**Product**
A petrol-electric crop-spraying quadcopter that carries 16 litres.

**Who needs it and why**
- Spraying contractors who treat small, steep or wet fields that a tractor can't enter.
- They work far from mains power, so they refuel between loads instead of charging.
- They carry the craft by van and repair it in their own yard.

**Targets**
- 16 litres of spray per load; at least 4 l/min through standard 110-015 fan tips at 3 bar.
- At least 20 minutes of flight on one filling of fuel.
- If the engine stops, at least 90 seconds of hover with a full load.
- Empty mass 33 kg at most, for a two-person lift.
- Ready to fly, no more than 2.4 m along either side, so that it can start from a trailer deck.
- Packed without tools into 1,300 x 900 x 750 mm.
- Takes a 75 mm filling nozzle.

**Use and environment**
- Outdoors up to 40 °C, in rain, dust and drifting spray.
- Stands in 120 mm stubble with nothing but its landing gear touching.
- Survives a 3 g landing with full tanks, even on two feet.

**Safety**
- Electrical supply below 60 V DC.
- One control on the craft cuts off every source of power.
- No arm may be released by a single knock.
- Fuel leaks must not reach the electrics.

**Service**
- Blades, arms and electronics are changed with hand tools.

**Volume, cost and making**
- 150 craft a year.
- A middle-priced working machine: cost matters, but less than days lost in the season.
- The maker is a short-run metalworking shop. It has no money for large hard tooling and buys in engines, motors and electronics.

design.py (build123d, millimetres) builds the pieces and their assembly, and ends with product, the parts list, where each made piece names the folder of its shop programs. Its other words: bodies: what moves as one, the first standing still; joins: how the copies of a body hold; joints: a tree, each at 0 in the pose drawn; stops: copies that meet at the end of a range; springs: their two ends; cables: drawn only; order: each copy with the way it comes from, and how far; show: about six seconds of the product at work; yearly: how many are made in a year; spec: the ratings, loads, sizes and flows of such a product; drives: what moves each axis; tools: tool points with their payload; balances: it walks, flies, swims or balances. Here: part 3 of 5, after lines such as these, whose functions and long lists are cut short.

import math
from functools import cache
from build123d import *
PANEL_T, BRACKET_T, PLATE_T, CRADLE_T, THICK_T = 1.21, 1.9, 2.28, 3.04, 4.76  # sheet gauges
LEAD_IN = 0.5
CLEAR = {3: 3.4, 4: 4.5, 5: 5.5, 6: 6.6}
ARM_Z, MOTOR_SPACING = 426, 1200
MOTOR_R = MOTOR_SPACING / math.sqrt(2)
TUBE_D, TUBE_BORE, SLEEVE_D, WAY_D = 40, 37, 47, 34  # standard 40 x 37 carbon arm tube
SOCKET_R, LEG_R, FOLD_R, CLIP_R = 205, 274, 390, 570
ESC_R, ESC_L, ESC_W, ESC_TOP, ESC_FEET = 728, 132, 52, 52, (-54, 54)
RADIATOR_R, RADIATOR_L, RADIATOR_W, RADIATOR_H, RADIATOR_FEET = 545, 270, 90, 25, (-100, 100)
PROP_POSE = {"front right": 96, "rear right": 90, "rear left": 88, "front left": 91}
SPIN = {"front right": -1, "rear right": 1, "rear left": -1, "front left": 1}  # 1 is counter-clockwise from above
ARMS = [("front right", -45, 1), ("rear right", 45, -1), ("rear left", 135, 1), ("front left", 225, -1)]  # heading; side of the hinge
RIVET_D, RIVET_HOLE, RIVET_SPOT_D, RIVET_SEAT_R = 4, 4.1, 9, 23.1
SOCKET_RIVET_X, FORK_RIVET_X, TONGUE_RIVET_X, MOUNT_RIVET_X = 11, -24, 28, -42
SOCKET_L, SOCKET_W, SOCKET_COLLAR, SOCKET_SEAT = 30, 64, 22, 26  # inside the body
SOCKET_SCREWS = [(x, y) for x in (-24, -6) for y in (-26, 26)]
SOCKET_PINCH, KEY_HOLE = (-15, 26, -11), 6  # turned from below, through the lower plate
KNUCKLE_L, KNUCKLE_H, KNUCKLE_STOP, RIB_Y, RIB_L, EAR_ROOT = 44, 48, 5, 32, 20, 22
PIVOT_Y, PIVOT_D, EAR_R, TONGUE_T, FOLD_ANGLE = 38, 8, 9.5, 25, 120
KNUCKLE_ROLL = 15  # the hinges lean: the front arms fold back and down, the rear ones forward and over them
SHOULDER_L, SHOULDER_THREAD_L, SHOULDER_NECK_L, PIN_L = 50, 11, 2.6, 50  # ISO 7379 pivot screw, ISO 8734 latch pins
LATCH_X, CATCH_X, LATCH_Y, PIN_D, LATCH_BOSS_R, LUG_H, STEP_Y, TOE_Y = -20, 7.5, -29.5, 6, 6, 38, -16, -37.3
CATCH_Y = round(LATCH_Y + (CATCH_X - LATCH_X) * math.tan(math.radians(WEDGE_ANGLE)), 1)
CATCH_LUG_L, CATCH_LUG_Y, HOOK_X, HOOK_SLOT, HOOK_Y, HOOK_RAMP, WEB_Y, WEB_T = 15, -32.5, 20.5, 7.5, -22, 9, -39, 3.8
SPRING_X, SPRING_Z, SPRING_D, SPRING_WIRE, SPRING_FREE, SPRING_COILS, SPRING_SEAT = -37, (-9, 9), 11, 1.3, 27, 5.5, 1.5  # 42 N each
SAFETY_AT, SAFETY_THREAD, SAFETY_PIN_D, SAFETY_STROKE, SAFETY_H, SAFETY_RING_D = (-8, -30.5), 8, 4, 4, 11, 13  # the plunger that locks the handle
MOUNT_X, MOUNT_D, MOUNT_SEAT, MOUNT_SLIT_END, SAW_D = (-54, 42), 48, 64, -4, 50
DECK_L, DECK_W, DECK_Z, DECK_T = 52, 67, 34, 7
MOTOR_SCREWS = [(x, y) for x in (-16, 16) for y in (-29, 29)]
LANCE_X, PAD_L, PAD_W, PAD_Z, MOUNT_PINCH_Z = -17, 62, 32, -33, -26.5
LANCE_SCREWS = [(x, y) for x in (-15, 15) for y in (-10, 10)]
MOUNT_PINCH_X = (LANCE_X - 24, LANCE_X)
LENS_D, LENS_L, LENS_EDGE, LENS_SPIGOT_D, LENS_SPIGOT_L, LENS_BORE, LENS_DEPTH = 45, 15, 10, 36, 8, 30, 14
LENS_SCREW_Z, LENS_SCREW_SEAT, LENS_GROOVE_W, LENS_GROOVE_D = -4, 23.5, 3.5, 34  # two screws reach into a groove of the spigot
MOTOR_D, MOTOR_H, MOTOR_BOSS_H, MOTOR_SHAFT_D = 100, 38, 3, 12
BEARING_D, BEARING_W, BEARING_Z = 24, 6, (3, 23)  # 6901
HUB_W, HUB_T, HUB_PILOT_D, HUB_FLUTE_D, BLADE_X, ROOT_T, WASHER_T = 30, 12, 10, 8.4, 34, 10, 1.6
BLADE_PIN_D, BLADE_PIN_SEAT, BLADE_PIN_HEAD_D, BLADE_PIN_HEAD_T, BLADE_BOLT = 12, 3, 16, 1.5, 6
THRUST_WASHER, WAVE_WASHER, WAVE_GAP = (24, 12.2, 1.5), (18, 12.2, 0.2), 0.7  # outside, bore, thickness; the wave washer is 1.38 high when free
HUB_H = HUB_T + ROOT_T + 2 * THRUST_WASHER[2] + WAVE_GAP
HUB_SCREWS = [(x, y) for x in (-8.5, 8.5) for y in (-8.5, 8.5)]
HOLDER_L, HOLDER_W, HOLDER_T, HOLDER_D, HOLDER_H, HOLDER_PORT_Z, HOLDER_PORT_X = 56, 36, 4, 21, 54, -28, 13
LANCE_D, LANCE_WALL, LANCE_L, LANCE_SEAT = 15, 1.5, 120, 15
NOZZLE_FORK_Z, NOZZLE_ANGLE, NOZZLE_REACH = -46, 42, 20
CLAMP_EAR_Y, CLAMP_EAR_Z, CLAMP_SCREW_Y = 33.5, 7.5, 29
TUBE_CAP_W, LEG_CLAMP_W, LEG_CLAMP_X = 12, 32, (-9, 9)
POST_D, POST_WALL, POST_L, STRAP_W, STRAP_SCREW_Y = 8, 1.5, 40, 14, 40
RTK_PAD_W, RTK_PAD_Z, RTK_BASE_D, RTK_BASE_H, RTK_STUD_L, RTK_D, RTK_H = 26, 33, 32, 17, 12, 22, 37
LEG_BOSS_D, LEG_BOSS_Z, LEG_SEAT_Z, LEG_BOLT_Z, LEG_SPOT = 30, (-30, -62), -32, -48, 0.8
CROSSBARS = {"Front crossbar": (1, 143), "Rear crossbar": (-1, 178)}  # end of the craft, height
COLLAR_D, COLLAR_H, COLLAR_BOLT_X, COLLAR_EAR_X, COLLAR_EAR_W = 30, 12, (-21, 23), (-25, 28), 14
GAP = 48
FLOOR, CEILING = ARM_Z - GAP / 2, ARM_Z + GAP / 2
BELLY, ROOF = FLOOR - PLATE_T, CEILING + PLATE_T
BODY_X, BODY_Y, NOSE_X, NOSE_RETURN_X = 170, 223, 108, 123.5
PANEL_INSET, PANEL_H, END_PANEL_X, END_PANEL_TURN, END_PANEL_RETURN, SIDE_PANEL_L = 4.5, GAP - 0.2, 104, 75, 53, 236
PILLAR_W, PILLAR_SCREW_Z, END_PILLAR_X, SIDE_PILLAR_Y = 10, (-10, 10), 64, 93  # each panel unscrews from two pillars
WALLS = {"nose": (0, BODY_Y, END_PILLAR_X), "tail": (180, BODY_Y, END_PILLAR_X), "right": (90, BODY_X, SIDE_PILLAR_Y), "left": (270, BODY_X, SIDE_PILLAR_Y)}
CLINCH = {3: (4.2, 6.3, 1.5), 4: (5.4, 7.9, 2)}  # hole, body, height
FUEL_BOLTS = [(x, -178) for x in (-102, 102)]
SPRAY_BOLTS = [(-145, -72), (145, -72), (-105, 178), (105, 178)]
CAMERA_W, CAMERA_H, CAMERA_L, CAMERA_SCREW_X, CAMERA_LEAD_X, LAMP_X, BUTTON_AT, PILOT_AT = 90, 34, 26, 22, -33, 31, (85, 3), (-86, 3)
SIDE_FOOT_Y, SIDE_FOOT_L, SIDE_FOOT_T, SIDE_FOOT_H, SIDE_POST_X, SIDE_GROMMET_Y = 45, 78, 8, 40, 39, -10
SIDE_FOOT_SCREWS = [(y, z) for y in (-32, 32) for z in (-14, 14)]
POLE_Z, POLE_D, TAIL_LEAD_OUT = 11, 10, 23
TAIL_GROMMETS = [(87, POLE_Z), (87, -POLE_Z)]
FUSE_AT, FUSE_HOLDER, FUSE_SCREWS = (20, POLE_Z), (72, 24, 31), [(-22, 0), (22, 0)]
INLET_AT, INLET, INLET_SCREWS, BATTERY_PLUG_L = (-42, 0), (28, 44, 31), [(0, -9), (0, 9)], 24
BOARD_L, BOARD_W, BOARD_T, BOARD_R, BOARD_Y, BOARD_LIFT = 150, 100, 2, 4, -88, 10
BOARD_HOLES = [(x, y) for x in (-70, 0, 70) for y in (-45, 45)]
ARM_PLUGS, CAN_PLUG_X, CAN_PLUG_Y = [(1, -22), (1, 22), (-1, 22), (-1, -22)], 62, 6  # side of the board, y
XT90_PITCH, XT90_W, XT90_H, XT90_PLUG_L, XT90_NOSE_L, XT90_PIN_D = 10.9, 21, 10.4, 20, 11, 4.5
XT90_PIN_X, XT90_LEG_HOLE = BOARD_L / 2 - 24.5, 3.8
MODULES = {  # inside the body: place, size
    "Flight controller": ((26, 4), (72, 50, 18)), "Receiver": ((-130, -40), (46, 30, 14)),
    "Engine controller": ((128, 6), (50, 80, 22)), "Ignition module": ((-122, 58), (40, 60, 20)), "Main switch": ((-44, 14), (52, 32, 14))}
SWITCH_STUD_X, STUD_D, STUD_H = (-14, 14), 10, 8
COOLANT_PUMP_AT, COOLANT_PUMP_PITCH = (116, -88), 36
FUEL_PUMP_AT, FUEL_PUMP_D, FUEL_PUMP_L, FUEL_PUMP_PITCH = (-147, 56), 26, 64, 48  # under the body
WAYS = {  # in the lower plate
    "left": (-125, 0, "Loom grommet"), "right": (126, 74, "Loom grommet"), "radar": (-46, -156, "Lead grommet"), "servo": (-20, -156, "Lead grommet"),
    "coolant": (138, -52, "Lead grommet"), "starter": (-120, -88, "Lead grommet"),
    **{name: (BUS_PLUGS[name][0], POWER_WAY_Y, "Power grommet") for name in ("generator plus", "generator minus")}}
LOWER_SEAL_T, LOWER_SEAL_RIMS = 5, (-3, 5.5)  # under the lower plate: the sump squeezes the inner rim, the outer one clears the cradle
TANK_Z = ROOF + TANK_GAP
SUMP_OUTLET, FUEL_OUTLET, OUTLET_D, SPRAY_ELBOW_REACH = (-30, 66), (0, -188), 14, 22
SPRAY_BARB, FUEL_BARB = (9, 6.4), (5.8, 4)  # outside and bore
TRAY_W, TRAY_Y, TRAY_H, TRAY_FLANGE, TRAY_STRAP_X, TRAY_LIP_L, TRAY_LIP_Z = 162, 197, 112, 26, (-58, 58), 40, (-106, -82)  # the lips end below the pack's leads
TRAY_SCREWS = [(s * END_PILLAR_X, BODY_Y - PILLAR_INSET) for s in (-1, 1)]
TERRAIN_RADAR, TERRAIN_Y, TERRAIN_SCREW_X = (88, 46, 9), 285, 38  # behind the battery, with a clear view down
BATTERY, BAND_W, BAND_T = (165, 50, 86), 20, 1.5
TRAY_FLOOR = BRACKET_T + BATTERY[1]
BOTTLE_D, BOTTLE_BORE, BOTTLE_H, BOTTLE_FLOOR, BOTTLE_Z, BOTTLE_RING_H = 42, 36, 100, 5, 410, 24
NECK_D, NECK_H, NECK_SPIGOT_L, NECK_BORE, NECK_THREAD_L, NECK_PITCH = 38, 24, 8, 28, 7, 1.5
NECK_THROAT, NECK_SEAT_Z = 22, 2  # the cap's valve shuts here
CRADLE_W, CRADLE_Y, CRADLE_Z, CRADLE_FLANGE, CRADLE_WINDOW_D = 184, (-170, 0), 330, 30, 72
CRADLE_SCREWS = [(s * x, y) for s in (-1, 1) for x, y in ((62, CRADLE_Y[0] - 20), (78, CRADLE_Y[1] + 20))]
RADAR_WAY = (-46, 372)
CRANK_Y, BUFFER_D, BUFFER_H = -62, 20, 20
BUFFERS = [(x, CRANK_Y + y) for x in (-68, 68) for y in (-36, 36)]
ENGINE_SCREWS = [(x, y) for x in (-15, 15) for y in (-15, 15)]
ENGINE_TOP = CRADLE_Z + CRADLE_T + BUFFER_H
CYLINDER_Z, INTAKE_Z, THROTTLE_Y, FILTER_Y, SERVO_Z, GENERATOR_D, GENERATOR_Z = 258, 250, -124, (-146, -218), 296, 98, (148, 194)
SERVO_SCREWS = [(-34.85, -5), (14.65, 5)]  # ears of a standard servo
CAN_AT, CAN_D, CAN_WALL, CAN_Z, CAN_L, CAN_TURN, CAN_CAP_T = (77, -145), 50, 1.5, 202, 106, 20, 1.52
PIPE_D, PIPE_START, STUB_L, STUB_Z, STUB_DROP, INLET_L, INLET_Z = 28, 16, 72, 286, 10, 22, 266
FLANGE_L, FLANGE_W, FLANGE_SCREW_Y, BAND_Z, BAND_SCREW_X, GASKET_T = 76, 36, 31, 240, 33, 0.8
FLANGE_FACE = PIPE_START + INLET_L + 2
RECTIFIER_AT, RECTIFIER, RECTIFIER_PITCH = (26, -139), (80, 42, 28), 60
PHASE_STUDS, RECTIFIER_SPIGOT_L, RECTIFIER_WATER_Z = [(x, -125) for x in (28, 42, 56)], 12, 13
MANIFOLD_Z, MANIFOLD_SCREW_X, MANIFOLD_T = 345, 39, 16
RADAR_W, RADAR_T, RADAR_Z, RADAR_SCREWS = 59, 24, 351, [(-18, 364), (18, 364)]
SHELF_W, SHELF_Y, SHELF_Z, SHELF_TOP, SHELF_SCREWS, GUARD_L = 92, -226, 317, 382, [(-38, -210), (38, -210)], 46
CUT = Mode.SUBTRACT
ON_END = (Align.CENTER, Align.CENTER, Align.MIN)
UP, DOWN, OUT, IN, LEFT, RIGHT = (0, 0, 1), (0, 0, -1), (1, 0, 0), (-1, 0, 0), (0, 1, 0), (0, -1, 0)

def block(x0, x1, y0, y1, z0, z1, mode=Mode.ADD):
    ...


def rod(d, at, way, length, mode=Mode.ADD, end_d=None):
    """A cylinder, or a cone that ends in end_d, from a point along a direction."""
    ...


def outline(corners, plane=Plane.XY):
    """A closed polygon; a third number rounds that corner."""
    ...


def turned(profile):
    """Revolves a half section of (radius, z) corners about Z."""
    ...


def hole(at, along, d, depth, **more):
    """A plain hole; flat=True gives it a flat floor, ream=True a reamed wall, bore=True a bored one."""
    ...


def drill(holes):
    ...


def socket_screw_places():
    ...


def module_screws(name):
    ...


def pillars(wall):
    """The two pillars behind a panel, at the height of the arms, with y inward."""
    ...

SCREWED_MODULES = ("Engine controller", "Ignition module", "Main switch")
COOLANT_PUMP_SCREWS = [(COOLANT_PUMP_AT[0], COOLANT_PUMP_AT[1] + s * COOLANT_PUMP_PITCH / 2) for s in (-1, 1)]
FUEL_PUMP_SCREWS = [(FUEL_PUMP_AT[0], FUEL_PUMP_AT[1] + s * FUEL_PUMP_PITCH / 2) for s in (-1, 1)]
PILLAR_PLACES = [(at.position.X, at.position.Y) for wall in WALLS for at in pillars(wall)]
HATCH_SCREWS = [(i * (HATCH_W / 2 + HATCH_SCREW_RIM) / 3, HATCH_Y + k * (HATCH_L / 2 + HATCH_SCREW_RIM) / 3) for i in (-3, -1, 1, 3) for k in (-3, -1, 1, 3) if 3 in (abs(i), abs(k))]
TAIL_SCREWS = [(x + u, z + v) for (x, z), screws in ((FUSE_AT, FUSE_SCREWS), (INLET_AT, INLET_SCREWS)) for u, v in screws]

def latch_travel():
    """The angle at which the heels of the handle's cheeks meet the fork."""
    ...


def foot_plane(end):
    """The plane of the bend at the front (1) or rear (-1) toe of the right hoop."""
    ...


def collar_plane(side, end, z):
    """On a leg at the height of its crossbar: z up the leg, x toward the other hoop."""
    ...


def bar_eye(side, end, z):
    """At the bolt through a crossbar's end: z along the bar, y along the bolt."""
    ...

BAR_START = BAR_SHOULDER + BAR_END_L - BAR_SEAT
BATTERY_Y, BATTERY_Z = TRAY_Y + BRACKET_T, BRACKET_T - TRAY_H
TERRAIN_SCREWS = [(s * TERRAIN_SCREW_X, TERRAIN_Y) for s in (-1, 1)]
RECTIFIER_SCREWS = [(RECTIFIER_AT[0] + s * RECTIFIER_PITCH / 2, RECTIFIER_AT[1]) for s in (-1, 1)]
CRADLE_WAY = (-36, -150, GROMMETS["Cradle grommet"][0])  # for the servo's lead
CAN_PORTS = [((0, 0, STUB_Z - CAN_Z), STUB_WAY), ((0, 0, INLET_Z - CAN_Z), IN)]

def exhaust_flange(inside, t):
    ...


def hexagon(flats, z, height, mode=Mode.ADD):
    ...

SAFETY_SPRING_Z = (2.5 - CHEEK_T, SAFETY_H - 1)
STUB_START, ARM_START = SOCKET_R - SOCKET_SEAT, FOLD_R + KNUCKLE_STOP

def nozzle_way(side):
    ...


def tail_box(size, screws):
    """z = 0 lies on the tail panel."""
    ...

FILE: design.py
def battery_poles(x, length, d, mode):
    for s in (1, -1):
        rod(d, (x, s * POLE_Z, TAIL_LEAD_OUT), OUT, length, mode)


def make_battery_socket():
    with BuildPart() as socket:
        add(tail_box(INLET, INLET_SCREWS))
        battery_poles(-INLET[0] / 2, 14, POLE_D, CUT)
    return socket.part


def make_battery_plug():
    with BuildPart() as plug:
        block(-INLET[0] / 2 - BATTERY_PLUG_L, -INLET[0] / 2, -INLET[1] / 2, INLET[1] / 2, TAIL_LEAD_OUT - 8, TAIL_LEAD_OUT + 8)
        fillet(plug.edges().filter_by(Axis.X), 4)
        battery_poles(-INLET[0] / 2, 13, POLE_D + 0.03, Mode.ADD)
    return plug.part


def xt90_section(inset):
    """Its two cut corners key the plug."""
    w, h, cut = XT90_W / 2 - inset, XT90_H / 2 - inset, 3 - 0.6 * inset
    return outline([(-w, -h), (w - cut, -h), (w, cut - h), (w, h - cut), (w - cut, h), (-w, h)], Plane.YZ)


def make_xt90_socket():
    """x = 0 is its mouth; its legs are soldered through the board."""
    back, leg = XT90_PIN_X - BOARD_L / 2, XT90_LEG_HOLE - 0.2
    with BuildPart() as socket:
        extrude(xt90_section(0), -back - 4, dir=IN)
        extrude(xt90_section(1), XT90_NOSE_L + 0.5, dir=IN, mode=CUT)
        for y in (-XT90_PITCH / 2, XT90_PITCH / 2):
            rod(XT90_PIN_D, (back - 2.5, y, 0), OUT, -back)
            rod(leg, (back, y, 0), DOWN, XT90_H / 2 + BOARD_T + 1)
    return socket.part


def make_xt90_plug():
    with BuildPart() as plug:
        extrude(xt90_section(0), XT90_PLUG_L, dir=OUT)
        extrude(xt90_section(1.1), XT90_NOSE_L, dir=IN)
        drill(hole((-XT90_NOSE_L, y, 0), OUT, XT90_PIN_D - 0.03, XT90_NOSE_L) for y in (-XT90_PITCH / 2, XT90_PITCH / 2))
    return plug.part


def make_battery():
    with BuildPart() as battery:
        Box(*BATTERY, align=(Align.CENTER, Align.MIN, Align.MIN))
        fillet(battery.edges(), 4)
    return battery.part


def make_battery_band():
    y0, y1, z0, z1 = TRAY_Y, TRAY_Y + TRAY_FLOOR, -TRAY_H, BATTERY_Z + BATTERY[2]
    loop = lambda t: outline([(y0 - t, z0 - t, 3 + t), (y1 + t, z0 - t, t), (y1 + t, z1 + t, 4 + t), (y0 - t, z1 + t, t)], Plane.YZ)
    with BuildPart() as band:
        extrude(loop(BAND_T), BAND_W / 2, both=True)
        extrude(loop(0), BAND_W, both=True, mode=CUT)
    return band.part


PORT_D, PORT_L = 7, 4
PORTS = {  # keyed sockets of the modules: the way they face, and their place on that face
    "Flight controller": {"receiver": (RIGHT, -28, 5), "pilot lamp": (RIGHT, -19, 5), "radar": (RIGHT, -10, 5), "camera": (RIGHT, -1, 5), "engine": (OUT, -16, 6), "GPS": (OUT, -6, 12),
                          "pump": (OUT, 4, 11), "terrain": (OUT, 14, 11), "RTK -1": (UP, -28, -8), "RTK 1": (UP, -19, -8), "board": (UP, -8, -8)},
    "Receiver": {"controller": (OUT, 6, 5), "link -1": (UP, -14, 4), "link 1": (UP, -5, 4)},
    "Engine controller": {"controller": (IN, -18, 6), "ignition": (IN, 26, 5), "servo": (IN, -31, 5), "12 V": (IN, -31, 15), "stop": (RIGHT, -17, 5), "probe": (RIGHT, 7, 10), "coolant": (RIGHT, 15, 10), "fuel": (LEFT, 4, 12),
                          "temperature": (LEFT, 14, 12)},
    "Ignition module": {"supply": (OUT, -23, 4.5), "encoder": (RIGHT, -12, 13), "spark -1": (RIGHT, -3, 14), "spark 1": (RIGHT, 6, 14)},
    "Main switch": {"stop": (RIGHT, 4, 7)}}


def port_foot(name, lead):
    way, u, v = PORTS[name][lead]
    w, l, h = MODULES[name][1]
    return Vector(u, v, h) if way == UP else Vector(way[0] * w / 2 + u * abs(way[1]), way[1] * l / 2 + u * abs(way[0]), v)


def make_module(name):
    (x, y), size = MODULES[name]
    with BuildPart() as module:
        Box(*size, align=ON_END)
        fillet(module.edges().filter_by(Axis.Z), 4)
        chamfer(module.faces().sort_by(Axis.Z)[-1].edges(), 1.5)
        for lead, (way, _, _) in PORTS[name].items():
            rod(PORT_D, port_foot(name, lead) - Vector(way), way, PORT_L + 1)
        if name == "Main switch":
            for u in SWITCH_STUD_X:
                rod(STUD_D, (u, 0, size[2]), UP, STUD_H)
        if name in SCREWED_MODULES:
            drill(hole((u - x, v - y, 0), UP, 3, 7) for u, v in module_screws(name))
    return module.part


def make_coolant_pump():
    with BuildPart() as pump:
        with BuildSketch():
            SlotOverall(COOLANT_PUMP_PITCH + 10, 26, rotation=90)
        extrude(amount=-7)
        rod(36, (0, 0, -7), DOWN, 34)
        rod(42, (0, 0, -41), DOWN, 18)
        rod(14, (0, 0, -59), DOWN, 13)
        rod(12, (0, 0, -65), RIGHT, 15)  # inlet elbow
        rod(12, (0, 0, -50), OUT, 32)
        drill(hole((0, s * COOLANT_PUMP_PITCH / 2, 0), DOWN, 3, 6.5) for s in (1, -1))
    return pump.part


def make_camera():
    """z = 0 is its back; it looks along +z."""
    w, h = CAMERA_W / 2, CAMERA_H / 2
    with BuildPart() as camera:
        extrude(outline([(-w, -h, 9), (w, -h, 9), (w, h - 7, 9), (w - 16, h - 7), (w - 22, h, 3), (22 - w, h, 3), (16 - w, h - 7), (-w, h - 7, 9)]), CAMERA_L, dir=UP)
        chamfer(camera.faces().sort_by(Axis.Z)[-1].edges(), 2)
        for x in (-LAMP_X, 0, LAMP_X):
            rod(16, (x, -3.5, CAMERA_L), DOWN, 3, CUT)
        drill(hole((s * CAMERA_SCREW_X, 0, 0), UP, 3, 7) for s in (1, -1))
    return camera.part


def make_camera_glass():
    with BuildPart() as glass:
        turned([(0, 0), (8, 0), (8, 3.5, 2), (0, 3.5)])
    return glass.part


def make_push_button():
    with BuildPart() as button:
        turned([(0, -30), (8.5, -30), (8.5, -16), (9.5, -16), (9.5, 0), (11, 0), (11, 1.2), (10.2, 2), (7.6, 2), (7.6, 1), (7.2, 1), (7.2, 2.3), (0, 2.3)])
    return button.part


def make_button_nut():
    with BuildPart() as nut:
        hexagon(22, 0, 3)
        rod(19, (0, 0, 0), UP, 3, CUT)
    return nut.part


def make_pilot_lamp():
    with BuildPart() as lamp:
        turned([(0, 0), (2.9, 0), (2.9, 1), (2.5, 1), (2.5, 8.6, 2.4), (0, 8.6)])
    return lamp.part


def make_pressure_cap():
    valve, seat = NECK_BORE / 2 - 1, NECK_SEAT_Z - NECK_H
    with BuildPart() as cap:
        turned([(0, seat), (valve, seat), (valve, seat + 2), (6, seat + 2), (6, 0), (BOTTLE_D / 2, 0), (BOTTLE_D / 2, -NECK_THREAD_L), (23, -NECK_THREAD_L), (23, 5, 2), (10, 7), (0, 7)])
        with BuildSketch(Plane.XY.offset(0.5)):
            with PolarLocations(21, 6):
                Circle(7)  # lobes of the rim
        extrude(amount=3)
    return cap.part


def make_overflow_nipple():
    with BuildPart() as nipple:
        hexagon(8, 0, 3)
        turned([(0, -4), (2.5, -4), (2.5, 8), (3, 8), (2.2, 11), (0, 11)])
        rod(2.5, (0, 0, -4), UP, 15, CUT)
    return nipple.part


def make_obstacle_radar():
    with BuildPart() as radar:
        with BuildSketch():
            RectangleRounded(RADAR_W, RADAR_W, 6)
        extrude(amount=RADAR_T - 4)
        drill(hole((x, z - RADAR_Z, 0), UP, 4, 8) for x, z in RADAR_SCREWS)
    return radar.part


def make_radome():
    with BuildPart() as radome:
        with BuildSketch():
            RectangleRounded(RADAR_W - 5, RADAR_W - 5, 4)
        extrude(amount=4)
        fillet(radome.faces().sort_by(Axis.Z)[-1].edges(), 2)
    return radome.part


def make_terrain_radar():
    with BuildPart() as radar:
        Box(*TERRAIN_RADAR, align=(Align.CENTER, Align.CENTER, Align.MAX))
        fillet(radar.edges().filter_by(Axis.Z), 5)
        drill(hole((s * TERRAIN_SCREW_X, 0, 0), DOWN, 3, 7) for s in (1, -1))
    return radar.part


# ---------------------------------------------------------------- bought: generator set, at its heights above the floor
def muffler_place(side):
    """x along the stub, z = 0 at the can's lower end."""
    return Location((side * CAN_AT[0], CAN_AT[1], CAN_Z), (0, 0, side * CAN_TURN - 90))


SPIGOT_X, SPIGOT_Z = 114, CYLINDER_Z + 38
FUEL_INLET, FUEL_INLET_WAY, FUEL_INLET_L = Vector(-24, CRANK_Y + 32, 266), Vector(-0.6, 0.8, 0), 16  # at the back, away from the mufflers
SENSOR_AT, SENSOR_BOSS_D, SENSOR_THREAD, SENSOR_THREAD_L, SENSOR_H = Vector(70, CRANK_Y + 36, CYLINDER_Z + 8), 14, 8, 8, 16  # M8 x 1 port behind the right jacket


def make_engine():
    with BuildPart() as engine:
        with Locations((0, CRANK_Y)):
            add(revolve(outline([(10.1, GENERATOR_Z[1]), (34, GENERATOR_Z[1]), (34, 214), (43, 222), (43, 294), (30, 304), (30, ENGINE_TOP), (0, ENGINE_TOP), (0, 300), (10.1, 300), (10.1, 284), (36, 284), (36, 232), (10.1, 232)], Plane.XZ), Axis.Z, mode=Mode.PRIVATE))
        for s in (1, -1):
            with BuildSketch(Plane.YZ.offset(s * 38)):
                with Locations((CRANK_Y, CYLINDER_Z)):
                    RectangleRounded(60, 64, 16)  # water jacket
            extrude(amount=s * 66)
            rod(54, (s * 104, CRANK_Y, CYLINDER_Z), (s, 0, 0), 14, end_d=44)
            rod(11, (s * 118, CRANK_Y, CYLINDER_Z), (s, 0, 0), 12)  # spark plug
            for y in (-14, 14):
                rod(11, (s * 92, CRANK_Y + y, CYLINDER_Z + 28), UP, 16)  # coolant spigots
                rod(10, (s * 92, CRANK_Y + y, SPIGOT_Z), (s, 0, 0), SPIGOT_X - 92)
            port = Plane(muffler_place(s) * Location((-FLANGE_FACE - GASKET_T, 0, INLET_Z - CAN_Z), (0, -90, 0)))
            with BuildSketch(port):
                RectangleRounded(FLANGE_W, FLANGE_L, 12)  # exhaust port
            extrude(amount=26)
            drill(hole(port.from_local_coords((0, y, 0)), port.z_dir, d, depth) for y, d, depth in ((0, 24, 24), (-FLANGE_SCREW_Y, 4, 10), (FLANGE_SCREW_Y, 4, 10)))
            rod(10, (s * (CAN_AT[0] - BAND_SCREW_X), CAN_AT[1] + 1, BAND_Z), LEFT, 62)  # boss for the muffler's band
            drill([hole((s * (CAN_AT[0] - BAND_SCREW_X), CAN_AT[1] + 1, BAND_Z), LEFT, 4, 10)])
        rod(36, (0, FILTER_Y[0] - 10, INTAKE_Z), LEFT, CRANK_Y - 38 - FILTER_Y[0] + 10)  # throttle body
        rod(14, (0, THROTTLE_Y, INTAKE_Z), UP, 22)
        rod(FUEL_BARB[0], FUEL_INLET, FUEL_INLET_WAY, FUEL_INLET_L)
        rod(SENSOR_BOSS_D, SENSOR_AT, RIGHT, SENSOR_THREAD_L)
        drill([hole(SENSOR_AT, RIGHT, SENSOR_THREAD, SENSOR_THREAD_L + 1)])
        block(-42, 22, THROTTLE_Y - 12, CRANK_Y - 38, SERVO_Z - 8.5, SERVO_Z - 2.5)  # servo shelf
        block(-31, 11, THROTTLE_Y - 12, THROTTLE_Y + 10.5, SERVO_Z - 9, SERVO_Z, CUT)
        drill(hole((x, THROTTLE_Y + y, SERVO_Z - 2.5), DOWN, 3, 6) for x, y in SERVO_SCREWS)
        rod(24, (0, FILTER_Y[0] - 10, INTAKE_Z), LEFT, CRANK_Y - 30 - FILTER_Y[0] + 10, CUT)
        rod(6.1, (0, THROTTLE_Y, INTAKE_Z - 16), UP, 40, CUT)
        rod(72, (0, CRANK_Y, 232), UP, 52, CUT)
        drill(hole((x, CRANK_Y + y, ENGINE_TOP), DOWN, 6, 14) for x, y in ENGINE_SCREWS)
    return engine.part


def make_generator_stator():
    z0, z1, r = *GENERATOR_Z, GENERATOR_D / 2
    with BuildPart() as stator:
        turned([(10.1, z1), (r, z1, 3), (r, z0, 1), (31, z0), (31, z1 - 5), (10.1, z1 - 5)])
    return stator.part


def make_crankshaft():
    """With the generator's magnet rotor and the starter cup."""
    z0, z1 = GENERATOR_Z
    with BuildPart() as crank:
        turned([(0, z0 - 10), (40, z0 - 10, 2), (42, z0 - 2), (12, z0 - 2), (12, z0 + 2), (30.2, z0 + 2), (30.2, z1 - 7), (10, z1 - 7), (10, 232.1), (32, 232.1), (32, 242), (0, 242)])
        hexagon(14, z0 - 10, 9, CUT)  # for the starter's bit
        rod(64, (0, 0, 254), UP, 8)
        rod(64, (0, 0, 274), UP, 9.9)
        rod(20, (0, 0, 283), UP, 16)
        for s, z in ((1, 242), (-1, 262)):
            rod(18, (s * 17.5, 0, z), UP, 12)
    return crank.part


def make_butterfly():
    top = SERVO_Z - 2.5 - 11.5 - INTAKE_Z
    with BuildPart() as butterfly:
        rod(6, (0, 0, -15.9), UP, 38)
        rod(23.6, (0, -0.6, 0), LEFT, 1.2)
        rod(10, (0, 0, 22.1), UP, top - 22.5)
        rod(5.9, (0, 0, top - 3.9), UP, 4, CUT)
    return butterfly.part


def make_servo_case():
    """Standard servo; z = 0 is the underside of its ears."""
    with BuildPart() as case:
        block(-30.3, 10.1, -10, 10, -26.7, 10)
        block(-37.35, 17.15, -10, 10, 0, 2.5)
        rod(13, (0, 0, 10), UP, 1.6)
        rod(6.3, (0, 0, 9.6), UP, 2, CUT)
        drill(hole((x, s * y, 0), UP, 4.4, 2.5) for x, y in SERVO_SCREWS for s in (1, -1))
    return case.part


def make_servo_output():
    with BuildPart() as output:
        rod(5.9, (0, 0, 9.6), UP, 5.8)
    return output.part


def make_air_filter():
    length = FILTER_Y[0] - FILTER_Y[1]
    with BuildPart() as cone:
        turned([(17.5, 0), (32, 0), (32, 8), (30.5, 8), (22, length - 6), (23, length - 6), (23, length, 1.5), (0, length), (0, length - 4), (15, length - 4), (17.5, 10)])
        with PolarLocations(0, 24):  # pleats
            add(extrude(outline([(26.5, 8), (34, 8), (26, length - 6), (18.5, length - 6)], Plane.XZ), 1.4, both=True, mode=Mode.PRIVATE), mode=CUT)
    return cone.part


def make_plug_cap():
    with BuildPart() as cap:
        turned([(5.3, 0), (9, 0), (9, 26, 4), (0, 26), (0, 10), (5.3, 10)])
        rod(10, (0, 0, 18), LEFT, 22)  # the lead leaves here
    return cap.part


def make_coolant_sensor():
    with BuildPart() as sensor:
        rod(SENSOR_THREAD, (0, 0, 0), DOWN, SENSOR_THREAD_L)
        chamfer(sensor.faces().sort_by(Axis.Z)[0].edges(), LEAD_IN)
        hexagon(12, 0, 5)
        rod(PORT_D, (0, 0, 0), UP, SENSOR_H)
    return sensor.part


def make_exhaust_gasket():
    return exhaust_flange(PIPE_D - 2 * CAN_WALL, GASKET_T)


def make_muffler_band():
    with BuildPart() as band:
        Cylinder(CAN_D / 2 + 0.8, 9)
        block(CAN_D / 2, BAND_SCREW_X + 4.5, -1, 1, -4.5, 4.5)
        Cylinder(CAN_D / 2, 9, mode=CUT)
        drill([hole((BAND_SCREW_X, -1, 0), LEFT, CLEAR[4], 2)])
    return band.part


BUFFER_PLATE, BUFFER_STUD, BUFFER_NUT = 2, 18, 6


def make_buffer_foot():
    with BuildPart() as foot:
        rod(BUFFER_D - 0.6, (0, 0, 0), UP, BUFFER_PLATE)
        rod(6, (0, 0, 0), DOWN, BUFFER_STUD)
    return foot.part


def make_buffer_rubber():
    with BuildPart() as rubber:
        rod(BUFFER_D, (0, 0, BUFFER_PLATE), UP, BUFFER_H - 2 * BUFFER_PLATE)
        rod(9.4, (0, 0, BUFFER_H), DOWN, BUFFER_NUT + 1, CUT)
    return rubber.part


def make_buffer_head():
    with BuildPart() as head:
        rod(BUFFER_D - 0.6, (0, 0, BUFFER_H), DOWN, BUFFER_PLATE)
        rod(9.4, (0, 0, BUFFER_H), DOWN, BUFFER_NUT + 1)
        rod(6, (0, 0, BUFFER_H), DOWN, BUFFER_NUT, CUT)
    return head.part

def make_rectifier():
    """The bridge sits on a cold plate that the coolant runs through."""
    length, _, height = RECTIFIER
    studs = PHASE_STUDS + [WAYS[name][:2] for name in ("generator plus", "generator minus")]
    with BuildPart() as rectifier:
        Box(*RECTIFIER, align=ON_END)
        rod(10, (-length / 2 - RECTIFIER_SPIGOT_L, 0, RECTIFIER_WATER_Z), OUT, length + 2 * RECTIFIER_SPIGOT_L)
        rod(7, (-length, 0, RECTIFIER_WATER_Z), OUT, 2 * length, CUT)
        for x, y in studs:
            rod(STUD_D - 1, (x - RECTIFIER_AT[0], y - RECTIFIER_AT[1], height), UP, STUD_H)
        drill(hole((s * RECTIFIER_PITCH / 2, 0, 0), UP, 4, 8) for s in (1, -1))
    return rectifier.part


# ---------------------------------------------------------------- where the copies sit, and the order in which they go on
places, bodies, joins, joints, stops, springs, drives, order = {}, {"frame": []}, [], [], [], [], [], []
HERE = Location()


def place(piece, at, body="frame"):
    places.setdefault(piece, []).append(at)
    name = f"{piece}-{len(places[piece])}"
    bodies.setdefault(body, []).append(name)
    return name


def point(frame, *p):
    return list((frame * Pos(*p)).position)


def way_of(frame, way):
    return list((frame * Pos(way)).position - frame.position)


def pointing(at, way):
    return Plane(at, z_dir=way).location


def fit(steps, piece, frame, at, way, travel, body="frame", **more):
    """One step of the order: copies of a piece at places in a frame, all brought in from one side."""
    names = [place(piece, frame * a, body) for a in (at if isinstance(at, list) else [at])]
    steps.append({"put": names, **({"from": way_of(frame, way), "travel": travel} if way else {}), **more})
    return names if isinstance(at, list) else names[0]


def fit_unit(steps, parts, frame, way, travel):
    """The parts (piece, place, body) of one bought unit."""
    names = [place(piece, frame * at, body) for piece, at, body in parts]
    steps.append({"put": names, **({"from": way_of(frame, way), "travel": travel} if way else {})})
    return names


def fasten(steps, piece, frame, seats, way, body="frame"):
    """Screws or nuts that bear at the seats and stand out along way."""
    travel = int(piece.rpartition("x")[2].split(",")[0]) + 2 if "screw" in piece else 14
    return fit(steps, piece, frame, [pointing(seat, way) for seat in seats], way, travel, body)


def fit_group(steps, name, inner, frame, way, travel):
    steps.extend([{"group": name, "steps": inner}, {"put": ["@" + name], "from": way_of(frame, way), "travel": travel}])


def join(first, others, kind):
    joins.extend([first, other, kind] for other in (others if isinstance(others, list) else [others]))


def rivet(steps, frame, x, sides, seat, pipe, body="frame"):
    """Blind rivets from the top (1) or the underside (-1) through a seat and its tube."""
    for s in sides:
        copy = fit(steps, "Blind rivet", frame, pointing((x, 0, s * RIVET_SEAT_R), (0, 0, s)), (0, 0, s), 12, body)
        join(copy, [seat, pipe], "stake")


def handed(piece, arm_name):
    return piece if "right" in arm_name else "Left " + piece.lower()


def hinge(name, on, frame, at, axis, **more):
    joints.append({"name": name, "type": "hinge", "on": on, "moves": name, "at": point(frame, *at), "axis": way_of(frame, axis), **more})


def arm_frame(heading):
    return Rot(0, 0, heading) * Pos(0, 0, ARM_Z)


def pivot_frame(name, heading, side):
    """In the middle of a knuckle, z up along its leaning hinge."""
    return arm_frame(heading) * Pos(FOLD_R, 0, 0) * Rot(side * KNUCKLE_ROLL * (-1 if "front" in name else 1), 0, 0)


def side_frame(side):
    """On the outer face of a side panel, x outward."""
    return Rot(0, 0, 90 - 90 * side) * Pos(BODY_X - PANEL_INSET + PANEL_T / 2, 0, ARM_Z)


FLIP = Rot(180, 0, 0)
NOSE = Pos(0, PANEL_INSET - BODY_Y, ARM_Z)
TAIL = Rot(0, 0, 180) * NOSE
FORWARD = Rot(90, 0, 0)
BOARD = Pos(0, BOARD_Y, FLOOR + BOARD_LIFT)
TANKS = Pos(0, 0, TANK_Z)
HEADER = side_frame(-1) * Pos(0, SIDE_FOOT_Y, 0)
MAST = side_frame(1) * Pos(0, SIDE_FOOT_Y, 0)
UNDERSIDE = Pos(0, 0, BELLY)
stubs = {}


def on_tail(at):
    return Pos(at[0], -PANEL_T / 2, at[1]) * FORWARD


def close_wall(wall, steps):
    """A panel goes on from outside with all that it carries."""
    at = pillars(wall)
    fit_group(order, wall, steps, at[0], RIGHT, 70)
    seats = [pillar * pointing((0, -PILLAR_W / 2 - PANEL_T, z), RIGHT) for pillar in at for z in PILLAR_SCREW_Z]
    fit(order, "Button screw M3x8, black, nylon patch", HERE, seats, way_of(at[0], RIGHT), 10)


def build_body():
    plate = fit(order, "Lower plate", HERE, Pos(0, 0, BELLY), None, 0)
    join(plate, fit(order, "Clinch nut", HERE, [Pos(*p, FLOOR) for p in CRADLE_SCREWS], UP, 10), "press")
    for x, y, kind in WAYS.values():
        join(plate, fit(order, kind, HERE, Pos(x, y, FLOOR - PLATE_T / 2), UP, 10), "snap")
    join(plate, fit(order, "Lower sump seal", HERE, Pos(0, 0, BELLY - LOWER_SEAL_T), DOWN, 10), "glue")
    for name, heading, _ in ARMS:
        steps, frame = [], arm_frame(heading) * Pos(SOCKET_R, 0, 0)
        socket = fit(steps, "Arm socket", frame, HERE, None, 0)
        stubs[name] = fit(steps, handed("Stub tube", name), frame, Pos(-SOCKET_SEAT, 0, 0), OUT, 60)
        join(socket, stubs[name], "clamp")
        fasten(steps, "Cap screw M5x20, thread lock", frame, [SOCKET_PINCH], DOWN)
        rivet(steps, frame, SOCKET_RIVET_X, [-1], socket, stubs[name])
        fit_group(order, f"stub {name}", steps, HERE, UP, 60)
        fasten(order, "Button screw M4x8, thread lock", frame, [(x, y, -GAP / 2 - PLATE_T) for x, y in SOCKET_SCREWS], DOWN)
    fit(order, "Panel pillar", HERE, [at for wall in WALLS for at in pillars(wall)], UP, 60)
    fasten(order, "Button screw M4x8, thread lock", HERE, [point(at, 0, 0, BELLY - ARM_Z) for wall in WALLS if wall != "tail" for at in pillars(wall)], DOWN)
    steps = []
    fit(steps, "Battery tray", UNDERSIDE, HERE, None, 0)
    fit(steps, "Terrain radar", UNDERSIDE, Pos(0, TERRAIN_Y, -TRAY_H), DOWN, 20)
    fasten(steps, "Button screw M3x6, nylon patch", UNDERSIDE, [(*p, BATTERY_Z) for p in TERRAIN_SCREWS], UP)
    fit_group(order, "tray", steps, HERE, DOWN, 20)
    fasten(order, "Button screw M4x10, thread lock", UNDERSIDE, [(*p, -BRACKET_T) for p in TRAY_SCREWS], DOWN)
    fit(order, "Standoff", BOARD, [Pos(*p, -BOARD_LIFT) for p in BOARD_HOLES], UP, 20)
    fasten(order, "Button screw M3x6, nylon patch", BOARD, [(*p, -BOARD_LIFT - PLATE_T) for p in BOARD_HOLES], DOWN)
    steps, mouths = [], [Location((side * BOARD_L / 2, y, BOARD_T + XT90_H / 2), (0, 0, 90 - 90 * side)) for side, y in ARM_PLUGS]
    board = fit(steps, "Distribution board", BOARD, HERE, None, 0)
    sockets = fit(steps, "XT90 socket", BOARD, mouths, UP, 10)
    join(board, sockets, "solder")
    fit_group(order, "board", steps, HERE, UP, 50)
    fasten(order, "Button screw M3x6, nylon patch", BOARD, [(*p, BOARD_T) for p in BOARD_HOLES], UP)
    for socket, mouth in zip(sockets, mouths):
        join(socket, fit(order, "XT90 plug", BOARD * mouth, HERE, OUT, XT90_NOSE_L + 1), "press")  # sprung contacts, pulled by hand
    for name, (at, _) in MODULES.items():
        module = fit(order, name, HERE, Pos(*at, FLOOR), UP, 60)
        if name in SCREWED_MODULES:
            fasten(order, "Button screw M3x8, thread lock", HERE, [(*p, BELLY) for p in module_screws(name)], DOWN)
        else:
            join(module, plate, "glue")  # double-sided foam tape
    fit(order, "Coolant pump", HERE, Pos(*COOLANT_PUMP_AT, BELLY), DOWN, 30)
    fit(order, "Fuel pump", HERE, Pos(*FUEL_PUMP_AT, BELLY), DOWN, 30)
    fasten(order, "Button screw M3x8, thread lock", HERE, [(*p, FLOOR) for p in COOLANT_PUMP_SCREWS + FUEL_PUMP_SCREWS], UP)
    fit(order, "Spacer", HERE, [Pos(*p, ARM_Z) for p in FUEL_BOLTS + SPRAY_BOLTS], UP, 60)
    sleeve = fit(order, "Drain sleeve", HERE, Pos(*FUEL_OUTLET, ARM_Z), UP, 60)
    steps = []
    roof = fit(steps, "Upper plate", HERE, Pos(0, 0, CEILING), None, 0)
    join(roof, fit(steps, "Hatch nut", HERE, [Pos(*p, ROOF) for p in HATCH_SCREWS], UP, 10), "press")
    fit_group(order, "roof", steps, HERE, UP, 90)
    join(sleeve, [plate, roof], "glue")  # fuel-proof sealant
    fasten(order, "Button screw M4x8, thread lock", HERE, [*((p.X, p.Y, ROOF) for p in socket_screw_places()), *((*p, ROOF) for p in PILLAR_PLACES)], UP)

    steps = []
    panel = fit(steps, "Nose panel", NOSE, HERE, None, 0)
    camera = Pos(0, -PANEL_T / 2, 0) * FORWARD
    eyes = [(piece, camera * Pos(x, -3.5, CAMERA_L - 3), "frame") for piece, x in (("Camera lamp", -LAMP_X), ("Camera lens", 0), ("Camera lamp", LAMP_X))]
    fit_unit(steps, [("Camera", camera, "frame"), *eyes], NOSE, RIGHT, 20)
    fasten(steps, "Button screw M3x6, nylon patch", NOSE, [(s * CAMERA_SCREW_X, PANEL_T / 2, 0) for s in (1, -1)], LEFT)
    fit(steps, "Stop button", NOSE, Pos(BUTTON_AT[0], -PANEL_T / 2, BUTTON_AT[1]) * FORWARD, RIGHT, 35)
    fit(steps, "Button nut", NOSE, Pos(BUTTON_AT[0], PANEL_T / 2 + 3, BUTTON_AT[1]) * FORWARD, LEFT, 32)
    join(fit(steps, "Pilot lamp", NOSE, Pos(PILOT_AT[0], PANEL_T / 2 + 1, PILOT_AT[1]) * FORWARD, LEFT, 12), panel, "glue")
    close_wall("nose", steps)
    steps = []
    panel = fit(steps, "Tail panel", TAIL, HERE, None, 0)
    join(panel, fit(steps, "Grommet", TAIL, [Pos(x, 0, z) * FORWARD for x, z in TAIL_GROMMETS], RIGHT, 10), "snap")
    fit(steps, "Fuse holder", TAIL, on_tail(FUSE_AT), RIGHT, 20)
    fit(steps, "Battery socket", TAIL, on_tail(INLET_AT), RIGHT, 20)
    fasten(steps, "Button screw M3x6, nylon patch", TAIL, [(x, PANEL_T / 2, z) for x, z in TAIL_SCREWS], LEFT)
    close_wall("tail", steps)
    for side, wall, bracket in ((-1, "left", "Header bracket"), (1, "right", "Mast foot")):
        steps, frame = [], side_frame(side)
        panel = fit(steps, "Side panel", frame, Pos(-PANEL_T / 2, 0, 0), None, 0)
        grommet = "Grommet" if side > 0 else "Blind grommet"  # only the mast has a lead
        join(panel, fit(steps, grommet, frame, pointing((-PANEL_T / 2, SIDE_GROMMET_Y, 0), OUT), OUT, 10), "snap")
        seats = [(SIDE_FOOT_Y + y, z) for y, z in SIDE_FOOT_SCREWS]
        join(panel, fit(steps, "Clinch nut", frame, [pointing((-PANEL_T, *p), IN) for p in seats], IN, 10), "press")
        fit(steps, bracket, frame, Pos(0, SIDE_FOOT_Y, 0), OUT, 20)
        fasten(steps, "Cap screw M4x12, thread lock", frame, [(SIDE_FOOT_T, *p) for p in seats], OUT)
        close_wall(wall, steps)
    lid = ROOF + CLINCH[3][2]
    join(roof, fit(order, "Hatch gasket", HERE, Pos(0, 0, ROOF), UP, 10), "glue")
    fit(order, "Hatch", HERE, Pos(0, 0, lid), UP, 10)
    fasten(order, "Button screw M3x6, nylon patch", HERE, [(*p, lid + PANEL_T) for p in HATCH_SCREWS], UP)


def build_legs():
    for name, heading, _ in ARMS:
        frame = arm_frame(heading) * Pos(LEG_R, 0, 0)
        join(stubs[name], [fit(order, "Leg socket", frame, FLIP, DOWN, 30), fit(order, "Leg cap", frame, HERE, UP, 30)], "clamp")
        fasten(order, "Cap screw M4x16, thread lock", frame, [(x, s * CLAMP_SCREW_Y, CLAMP_EAR_Z) for x in LEG_CLAMP_X for s in (1, -1)], UP)
        base = fit(order, "Antenna base", frame, Pos(0, 0, RTK_PAD_Z), UP, 16)
        join(base, fit(order, "Lead bush", frame, Pos(0, 0, TUBE_BORE / 2 - 0.5), UP, 35), "press")
        fit(order, "RTK antenna" if "front" in name else "Link antenna", frame, Pos(0, 0, RTK_PAD_Z + RTK_BASE_H), UP, 12)
    for side in (1, -1):
        steps, frame = [], Rot(0, 0, 90 - 90 * side)
        hoop = fit(steps, "Leg hoop", frame, HERE, None, 0)
        for end in (1, -1):
            sleeve = HERE if end == 1 else foot_plane(-1) * foot_plane(1).inverse()
            join(hoop, fit(steps, "Foot sleeve", frame, sleeve, None, 0, along=hoop), "glue")
        fit_group(order, f"skid {side}", steps, HERE, DOWN, 40)
    for _, heading, _ in ARMS:
        frame = arm_frame(heading) * Pos(LEG_R, 0, LEG_BOLT_Z)
        fasten(order, "Cap screw M4x35", frame, [(LEG_BOSS_D / 2 - LEG_SPOT, 0, 0)], OUT)
        fasten(order, "Lock nut M4", frame, [(LEG_SPOT - LEG_BOSS_D / 2, 0, 0)], IN)
    for piece, (end, z) in CROSSBARS.items():
        steps, eyes = [], {side: bar_eye(side, end, z) for side in (1, -1)}
        bar = fit(steps, piece, eyes[1], Pos(0, 0, BAR_START), None, 0)
        for side in (1, -1):
            join(bar, fit(steps, "Crossbar end", eyes[side], HERE, DOWN, 30), "glue")
        fit_group(order, piece.lower(), steps, HERE, (0, -end, 0), 60)
        for side, hoop in ((1, "Leg hoop-1"), (-1, "Leg hoop-2")):
            frame = collar_plane(side, end, z).location * Rot(90 - 90 * side * end, 0, 0)
            join(fit(order, "Crossbar collar", frame, HERE, LEFT, 30), hoop, "clamp")
            fit(order, "Crossbar collar", frame, FLIP, RIGHT, 30)
            fasten(order, "Cap screw M4x20", frame, [(x, COLLAR_EAR_W / 2, 0) for x in COLLAR_BOLT_X], LEFT)
            fasten(order, "Lock nut M4", frame, [(x, -COLLAR_EAR_W / 2, 0) for x in COLLAR_BOLT_X], RIGHT)


def lance_frame(heading):
    return arm_frame(heading) * Pos(MOTOR_R + LANCE_X, 0, PAD_Z)


def build_arm(name, heading, side):
    arm, latch, safety, rotor = (f"{body} {name}" for body in ("arm", "latch", "safety", "rotor"))
    frame, knuckle = arm_frame(heading), pivot_frame(name, heading, side) * Rot(90 - 90 * side, 0, 0)
    tip = frame * Pos(MOTOR_R, 0, 0)

    fork = fit(order, "Fold fork", knuckle, HERE, OUT, 50)
    join(fork, stubs[name], "glue")  # structural epoxy, as in the tongue
    rivet(order, knuckle, FORK_RIVET_X, (1, -1), fork, stubs[name])

    steps = []
    pipe = fit(steps, handed("Arm tube", name), frame, Pos(ARM_START, 0, 0), None, 0, arm)
    if "rear" in name:
        join(pipe, fit(steps, "Hose tie", frame, Pos(CLIP_R, 0, 0), None, 0, arm, in_place="tied"), "tie")
    tongue = fit(steps, "Fold tongue", knuckle, HERE, IN, 50, arm)
    join(tongue, pipe, "glue")
    rivet(steps, knuckle, TONGUE_RIVET_X, (1, -1), tongue, pipe, arm)
    for way in (UP, DOWN):
        join(tongue, fit(steps, "Pivot bush", knuckle, pointing((0, PIVOT_Y, way[2] * TONGUE_T / 2), way), way, 15, arm), "press")
    catch = fit(steps, "Latch pin", knuckle, Pos(CATCH_X, CATCH_Y, -PIN_L / 2), UP, 55, arm)
    join(tongue, catch, "press")
    mount = fit(steps, "Motor mount", tip, HERE, OUT, 70, arm)
    join(pipe, mount, "clamp")
    fasten(steps, "Cap screw M4x25, thread lock", tip, [(x, PAD_W / 2, MOUNT_PINCH_Z) for x in MOUNT_PINCH_X], LEFT, arm)
    rivet(steps, tip, MOUNT_RIVET_X, [1], mount, pipe, arm)
    motor = [("Motor stator", HERE, arm), ("Motor bell", Rot(0, 0, PROP_POSE[name]), rotor), *(("Motor bearing", Pos(0, 0, z), arm) for z in BEARING_Z)]
    stator, bell, *_ = fit_unit(steps, motor, tip * Pos(0, 0, DECK_Z), UP, 30)
    fasten(steps, "Cap screw M4x12, thread lock", tip, [(*p, DECK_Z - DECK_T) for p in MOTOR_SCREWS], DOWN, arm)
    at = frame * Pos(ESC_R, 0, 0)
    join(pipe, [fit(steps, "Speed controller", at, HERE, UP, 30, arm), *fit(steps, "Tube cap", at, [Pos(x, 0, 0) * FLIP for x in ESC_FEET], DOWN, 30, arm)], "clamp")
    fasten(steps, "Cap screw M4x16, thread lock", at, [(x, s * CLAMP_SCREW_Y, -CLAMP_EAR_Z) for x in ESC_FEET for s in (1, -1)], DOWN, arm)

    inner, at = [], tip * Pos(MOUNT_X[1], 0, 0) * Rot(0, 90, 0)
    lens = fit(inner, "Tip lens", at, HERE, None, 0, arm)
    join(lens, [fit(inner, "Tip lamp", at, Pos(0, 0, -LENS_SPIGOT_L), DOWN, 12, arm), mount], "glue")
    fit_group(steps, f"lamp {name}", inner, at, UP, 15)
    for way in (LEFT, RIGHT):
        fasten(steps, "Button screw M3x6, nylon patch", tip, [(MOUNT_X[1] + LENS_SCREW_Z, way[1] * LENS_SCREW_SEAT, 0)], way, arm)

    at = lance_frame(heading)
    holder = fit(steps, "Lance holder", at, HERE, DOWN, 20, arm)
    fasten(steps, "Cap screw M3x10, thread lock", at, [(*p, -HOLDER_T) for p in LANCE_SCREWS], DOWN, arm)
    fit(steps, "Lance fitting", at, pointing((-HOLDER_PORT_X, 0, HOLDER_PORT_Z), IN), IN, 10, arm)
    at = at * Pos(0, 0, LANCE_SEAT - HOLDER_H - LANCE_L) * Rot(0, 0, -heading)
    lance = fit(steps, "Lance tube", at, HERE, DOWN, 20, arm)
    join(lance, holder, "glue")
    caps = [(piece, Plane(Vector(0, 0, NOZZLE_FORK_Z) + nozzle_way(s) * NOZZLE_REACH, x_dir=nozzle_way(s).cross(Vector(LEFT)), z_dir=nozzle_way(s)).location, arm) for s in (1, -1) for piece in ("Nozzle cap", "Nozzle tip")]
    join(lance, fit_unit(steps, [("Nozzle body", HERE, arm), *caps], at, DOWN, 20)[0], "glue")

    if "front" in name:
        inner, at = [], frame * Pos(RADIATOR_R, 0, 0)
        top = -CLAMP_EAR_Z - POST_L - THICK_T
        fit(inner, "Radiator", at, Pos(0, 0, top), None, 0, arm)
        fit(inner, "Radiator strap", at, [Pos(x, 0, top) for x in RADIATOR_FEET], UP, 10, arm)
        fasten(inner, "Button screw M4x10, thread lock", at, [(x, s * STRAP_SCREW_Y, top + THICK_T) for x in RADIATOR_FEET for s in (1, -1)], UP, arm)
        seats = [(x, s * CLAMP_SCREW_Y) for x in RADIATOR_FEET for s in (1, -1)]
        fit(inner, "Radiator post", at, [Pos(*p, top + THICK_T) for p in seats], UP, 10, arm)
        lower = fit(inner, "Tube cap", at, [Pos(x, 0, 0) * FLIP for x in RADIATOR_FEET], UP, 10, arm)
        fit_group(steps, f"radiator {name}", inner, at, DOWN, 30)
        join(pipe, lower + fit(steps, "Tube cap", at, [Pos(x, 0, 0) for x in RADIATOR_FEET], UP, 30, arm), "clamp")
        fasten(steps, "Cap screw M4x60, thread lock", at, [(*p, CLAMP_EAR_Z) for p in seats], UP, arm)
    fit_group(order, arm, steps, frame, OUT, 40)
    # The nut draws the ears onto the bushes' flanges; that friction holds the folded arm.
    at, top = pivot_frame(name, heading, side) * Pos(0, side * PIVOT_Y, 0), KNUCKLE_H / 2 + WASHER_T
    fit(order, "Washer M8", at, Pos(0, 0, KNUCKLE_H / 2), UP, 10)
    fit(order, "Pivot screw", at, Pos(0, 0, top - SHOULDER_L), UP, SHOULDER_L + SHOULDER_THREAD_L + 2)
    fit(order, "Washer M8", at, Pos(0, 0, -top), DOWN, 14)
    fit(order, "Washer M6", at, Pos(0, 0, -top - WASHER_T), DOWN, 12)
    fasten(order, "Lock nut M6", at, [(0, 0, -top - WASHER_T)], DOWN)

    for z in SPRING_Z:
        seat, recess = (SPRING_X, SPRING_SEAT - SLEEVE_D / 2, z), (SPRING_X, WEB_Y - SPRING_SEAT, z)
        spring = fit(order, "Latch spring", knuckle, pointing(seat, RIGHT), RIGHT, 10)
        springs.append({"copy": spring, "from": ["frame", point(knuckle, *seat)], "to": [latch, point(knuckle, *recess)]})
    handle = fit(order, "Latch handle", knuckle, HERE, RIGHT, 30, latch)
    join(fork, fit(order, "Latch pin", knuckle, Pos(LATCH_X, LATCH_Y, -PIN_L / 2), (0, 0, side), 55), "press")
    at = knuckle * Plane((*SAFETY_AT, -side * KNUCKLE_H / 2), x_dir=OUT, z_dir=(0, 0, -side)).location
    parts = [("Safety plunger body", HERE, latch), ("Safety plunger pin", HERE, safety), ("Safety plunger spring", Pos(0, 0, SAFETY_SPRING_Z[0]), latch)]
    barrel, pin, spring = fit_unit(order, parts, at, UP, 12)
    springs.append({"copy": spring, "from": [safety, point(at, 0, 0, SAFETY_SPRING_Z[0])], "to": [latch, point(at, 0, 0, SAFETY_SPRING_Z[1])]})
    hinge(latch, "frame", knuckle, (LATCH_X, LATCH_Y, 0), DOWN, range=[0, latch_travel()], after={safety: SAFETY_STROKE})
    joints.append({"name": safety, "type": "slide", "on": latch, "moves": safety, "at": point(at, 0, 0, 0), "axis": way_of(at, UP), "range": [0, SAFETY_STROKE]})
    hinge(arm, "frame", knuckle, (0, PIVOT_Y, 0), UP, range=[0, FOLD_ANGLE], after={safety: SAFETY_STROKE, latch: latch_travel(), **folded_blades(name)}, holds_by=[handle, catch])
    hinge(rotor, arm, tip, (0, 0, DECK_Z + MOTOR_H), (0, 0, SPIN[name]))
    stops.extend([{"joint": latch, "at": 0, "between": [handle, catch]}, {"joint": latch, "at": latch_travel(), "between": [handle, fork]},
                  *({"joint": safety, "at": end, "between": [pin, barrel]} for end in (0, SAFETY_STROKE)),
                  {"joint": arm, "at": 0, "between": [tongue, fork]}, {"joint": arm, "at": FOLD_ANGLE, "between": [tongue, fork]}])
    drives.append({"joint": rotor, "by": [stator, bell], "rated": 4.5, "peak": 9, "speed": 4300 * 6, "brake": False})


def folded_blades(name):
    return {f"blade {name} 1": 90, f"blade {name} 2": -90}


def build_propeller(name, heading):
    rotor = f"rotor {name}"
    frame = arm_frame(heading) * Pos(MOTOR_R, 0, DECK_Z + MOTOR_H + MOTOR_BOSS_H) * Rot(0, 0, PROP_POSE[name])
    hub = fit(order, "Prop hub", frame, HERE, UP, 20, rotor)
    t, top = THRUST_WASHER[2], HUB_H + CRADLE_T
    for n in (1, 2):
        at, body = frame * Rot(0, 0, 180 * (n - 1)) * Pos(BLADE_X, 0, HUB_T), f"blade {name} {n}"
        washer = fit(order, "Blade washer", at, HERE, UP, 20, rotor)
        copy = fit(order, "Blade CCW" if SPIN[name] > 0 else "Blade CW", at, Pos(0, 0, t + ROOT_T / 2), UP, 20, body)
        fit(order, "Blade washer", at, Pos(0, 0, t + ROOT_T), UP, 20, rotor)
        fit(order, "Wave washer", at, Pos(0, 0, 2 * t + ROOT_T), UP, 20, rotor)
        hinge(body, rotor, at, (0, 0, t + ROOT_T / 2), UP, range=[-90, 90], holds_by=[washer, copy])
        stops.extend({"joint": body, "at": angle, "between": [copy, hub]} for angle in (-90, 90))
    fit(order, "Hub plate", frame, Pos(0, 0, HUB_H), UP, 20, rotor)
    fit(order, "Blade pin", frame, [Pos(s * BLADE_X, 0, top) for s in (1, -1)], UP, 25, rotor)
    fasten(order, "Button screw M4x35, thread lock", frame, [(*p, top) for p in HUB_SCREWS], UP, rotor)
    fasten(order, "Button screw M6x30, thread lock", frame, [(s * BLADE_X, 0, top + BLADE_PIN_HEAD_T) for s in (1, -1)], UP, rotor)


def build_muffler(steps, side):
    inner, frame = [], muffler_place(side)
    can = fit(inner, "Muffler can", frame, HERE, None, 0)
    pipes = [fit(inner, piece, frame, pointing(Vector(at) + Vector(way) * PIPE_START, way), way, 20) for piece, (at, way) in zip(("Exhaust stub", "Muffler inlet"), CAN_PORTS)]
    baffle = fit(inner, "Muffler baffle", frame, Plane((-CAN_CAP_T / 2, 0, 0), x_dir=LEFT, z_dir=OUT).location, UP, CAN_L + 5)
    caps = [fit(inner, "Muffler cap", frame, Pos(0, 0, CAN_L), UP, 10), fit(inner, "Muffler cap", frame, Pos(0, 0, -CAN_CAP_T), DOWN, 10)]
    join(can, [*pipes, baffle, *caps], "weld")  # TIG
    flange = Plane((-FLANGE_FACE, 0, INLET_Z - CAN_Z), x_dir=LEFT, z_dir=OUT).location
    join(pipes[1], fit(inner, "Muffler flange", frame, flange, IN, 10), "weld")
    band = Location((side * CAN_AT[0], CAN_AT[1], BAND_Z), (0, 0, 90 + 90 * side))
    join(can, fit(inner, "Muffler band", HERE, band, DOWN, 60), "clamp")
    fit(steps, "Exhaust gasket", frame * flange, Pos(0, 0, -GASKET_T), UP, 20)
    fit_group(steps, f"muffler {side}", inner, frame, OUT, 60)
    fasten(steps, "Cap screw M4x12, heat-proof thread lock", frame * flange, [(s * FLANGE_SCREW_Y, 0, THICK_T) for s in (1, -1)], UP)
    fasten(steps, "Button screw M4x8, thread lock", HERE, [(side * (CAN_AT[0] - BAND_SCREW_X), CAN_AT[1] - 1, BAND_Z)], RIGHT)


def build_power_unit():
    crank, intake = Pos(0, CRANK_Y, 0), Pos(0, THROTTLE_Y, INTAKE_Z)
    inner = []
    parts = [("Engine", HERE, "frame"), ("Generator stator", crank, "frame"), ("Crankshaft", crank, "crankshaft"), ("Throttle butterfly", intake, "throttle")]
    engine, _, shaft, butterfly = fit_unit(inner, parts, HERE, None, 0)
    for s in (1, -1):
        join(engine, fit(inner, "Plug cap", HERE, Plane((s * 120, CRANK_Y, CYLINDER_Z), x_dir=(0, 0, -s), z_dir=(s, 0, 0)).location, (s, 0, 0), 15), "press")
    fit(inner, "Coolant sensor", HERE, pointing(SENSOR_AT, LEFT), LEFT, SENSOR_THREAD_L + 2)
    servo = Pos(0, THROTTLE_Y, SERVO_Z) * FLIP
    case, output = fit_unit(inner, [("Throttle servo case", servo, "frame"), ("Throttle servo output", servo, "throttle")], HERE, UP, 40)
    join(output, butterfly, "press")  # the servo's spline
    fasten(inner, "Button screw M3x8, thread lock", HERE, [(x, THROTTLE_Y + y, SERVO_Z) for x, y in SERVO_SCREWS], UP)
    for side in (1, -1):
        build_muffler(inner, side)
    join(engine, fit(inner, "Air filter", HERE, Pos(0, FILTER_Y[0], INTAKE_Z) * FORWARD, RIGHT, 20), "press")  # its rubber neck is sold with a hose clip
    hinge("crankshaft", "frame", crank, (0, 0, CYLINDER_Z), UP)
    hinge("throttle", "frame", intake, (0, 0, 0), UP, range=[0, 80])
    drives.append({"joint": "crankshaft", "by": [engine, shaft], "rated": 10, "peak": 11, "speed": 8300 * 6, "brake": False})
    drives.append({"joint": "throttle", "by": [case, output], "rated": 0.4, "peak": 1, "speed": 350, "brake": False})

    steps, floor = [], CRADLE_Z + CRADLE_T
    cradle = fit(steps, "Cradle", HERE, HERE, None, 0)
    seats = [(s * MANIFOLD_SCREW_X, MANIFOLD_Z + 4) for s in (1, -1)]
    join(cradle, fit(steps, "Clinch nut", HERE, [pointing((x, CRADLE_Y[1] - CRADLE_T, z), RIGHT) for x, z in seats], RIGHT, 10), "press")
    join(cradle, fit(steps, "Cradle grommet", HERE, Pos(*CRADLE_WAY[:2], floor - CRADLE_T / 2), DOWN, 10), "snap")
    join(cradle, fit(steps, "Cradle grommet", HERE, Pos(RADAR_WAY[0], CRADLE_Y[0] + CRADLE_T / 2, RADAR_WAY[1]) * FORWARD, RIGHT, 10), "snap")
    fit(steps, "Radar bracket", HERE, HERE, RIGHT, 20)
    fit(steps, "Filter guard", HERE, Pos(0, 0, SHELF_Z - THICK_T), DOWN, 20)
    fasten(steps, "Button screw M3x6, nylon patch", HERE, [(*p, SHELF_Z + BRACKET_T) for p in SHELF_SCREWS], UP)
    radar = Pos(0, CRADLE_Y[0] - BRACKET_T, RADAR_Z) * FORWARD
    fit_unit(steps, [("Obstacle radar", radar, "frame"), ("Radome", radar * Pos(0, 0, RADAR_T - 4), "frame")], HERE, RIGHT, 60)
    fasten(steps, "Button screw M4x10, thread lock", HERE, [(x, CRADLE_Y[0] + CRADLE_T, z) for x, z in RADAR_SCREWS], LEFT)
    fit(steps, "Spray manifold", HERE, Pos(0, CRADLE_Y[1], MANIFOLD_Z), LEFT, 40)
    fasten(steps, "Cap screw M4x25, thread lock", HERE, [(x, CRADLE_Y[1] + MANIFOLD_T, z) for x, z in seats], LEFT)
    fit(steps, "Rectifier", HERE, Pos(*RECTIFIER_AT, floor), UP, 80)
    fasten(steps, "Button screw M4x10, thread lock", HERE, [(*p, CRADLE_Z) for p in RECTIFIER_SCREWS], DOWN)
    for p in BUFFERS:
        fit_unit(steps, [(f"Buffer {part}", Pos(*p, floor), "frame") for part in ("foot", "rubber", "head")], HERE, UP, 30)
    fasten(steps, "Lock nut M6", HERE, [(*p, CRADLE_Z) for p in BUFFERS], DOWN)
    fit(steps, "Engine plate", HERE, Pos(0, CRANK_Y, ENGINE_TOP), UP, 60)
    fasten(steps, "Button screw M6x10, thread lock", HERE, [(*p, ENGINE_TOP + THICK_T) for p in BUFFERS], UP)
    fit_group(steps, "engine", inner, HERE, DOWN, 70)
    fasten(steps, "Cap screw M6x16, thread lock", crank, [(*p, ENGINE_TOP + THICK_T) for p in ENGINE_SCREWS], UP)
    fit_group(order, "power unit", steps, HERE, DOWN, 60)
    fasten(order, "Button screw M4x8, thread lock", HERE, [(*p, BELLY - CRADLE_T) for p in CRADLE_SCREWS], DOWN)
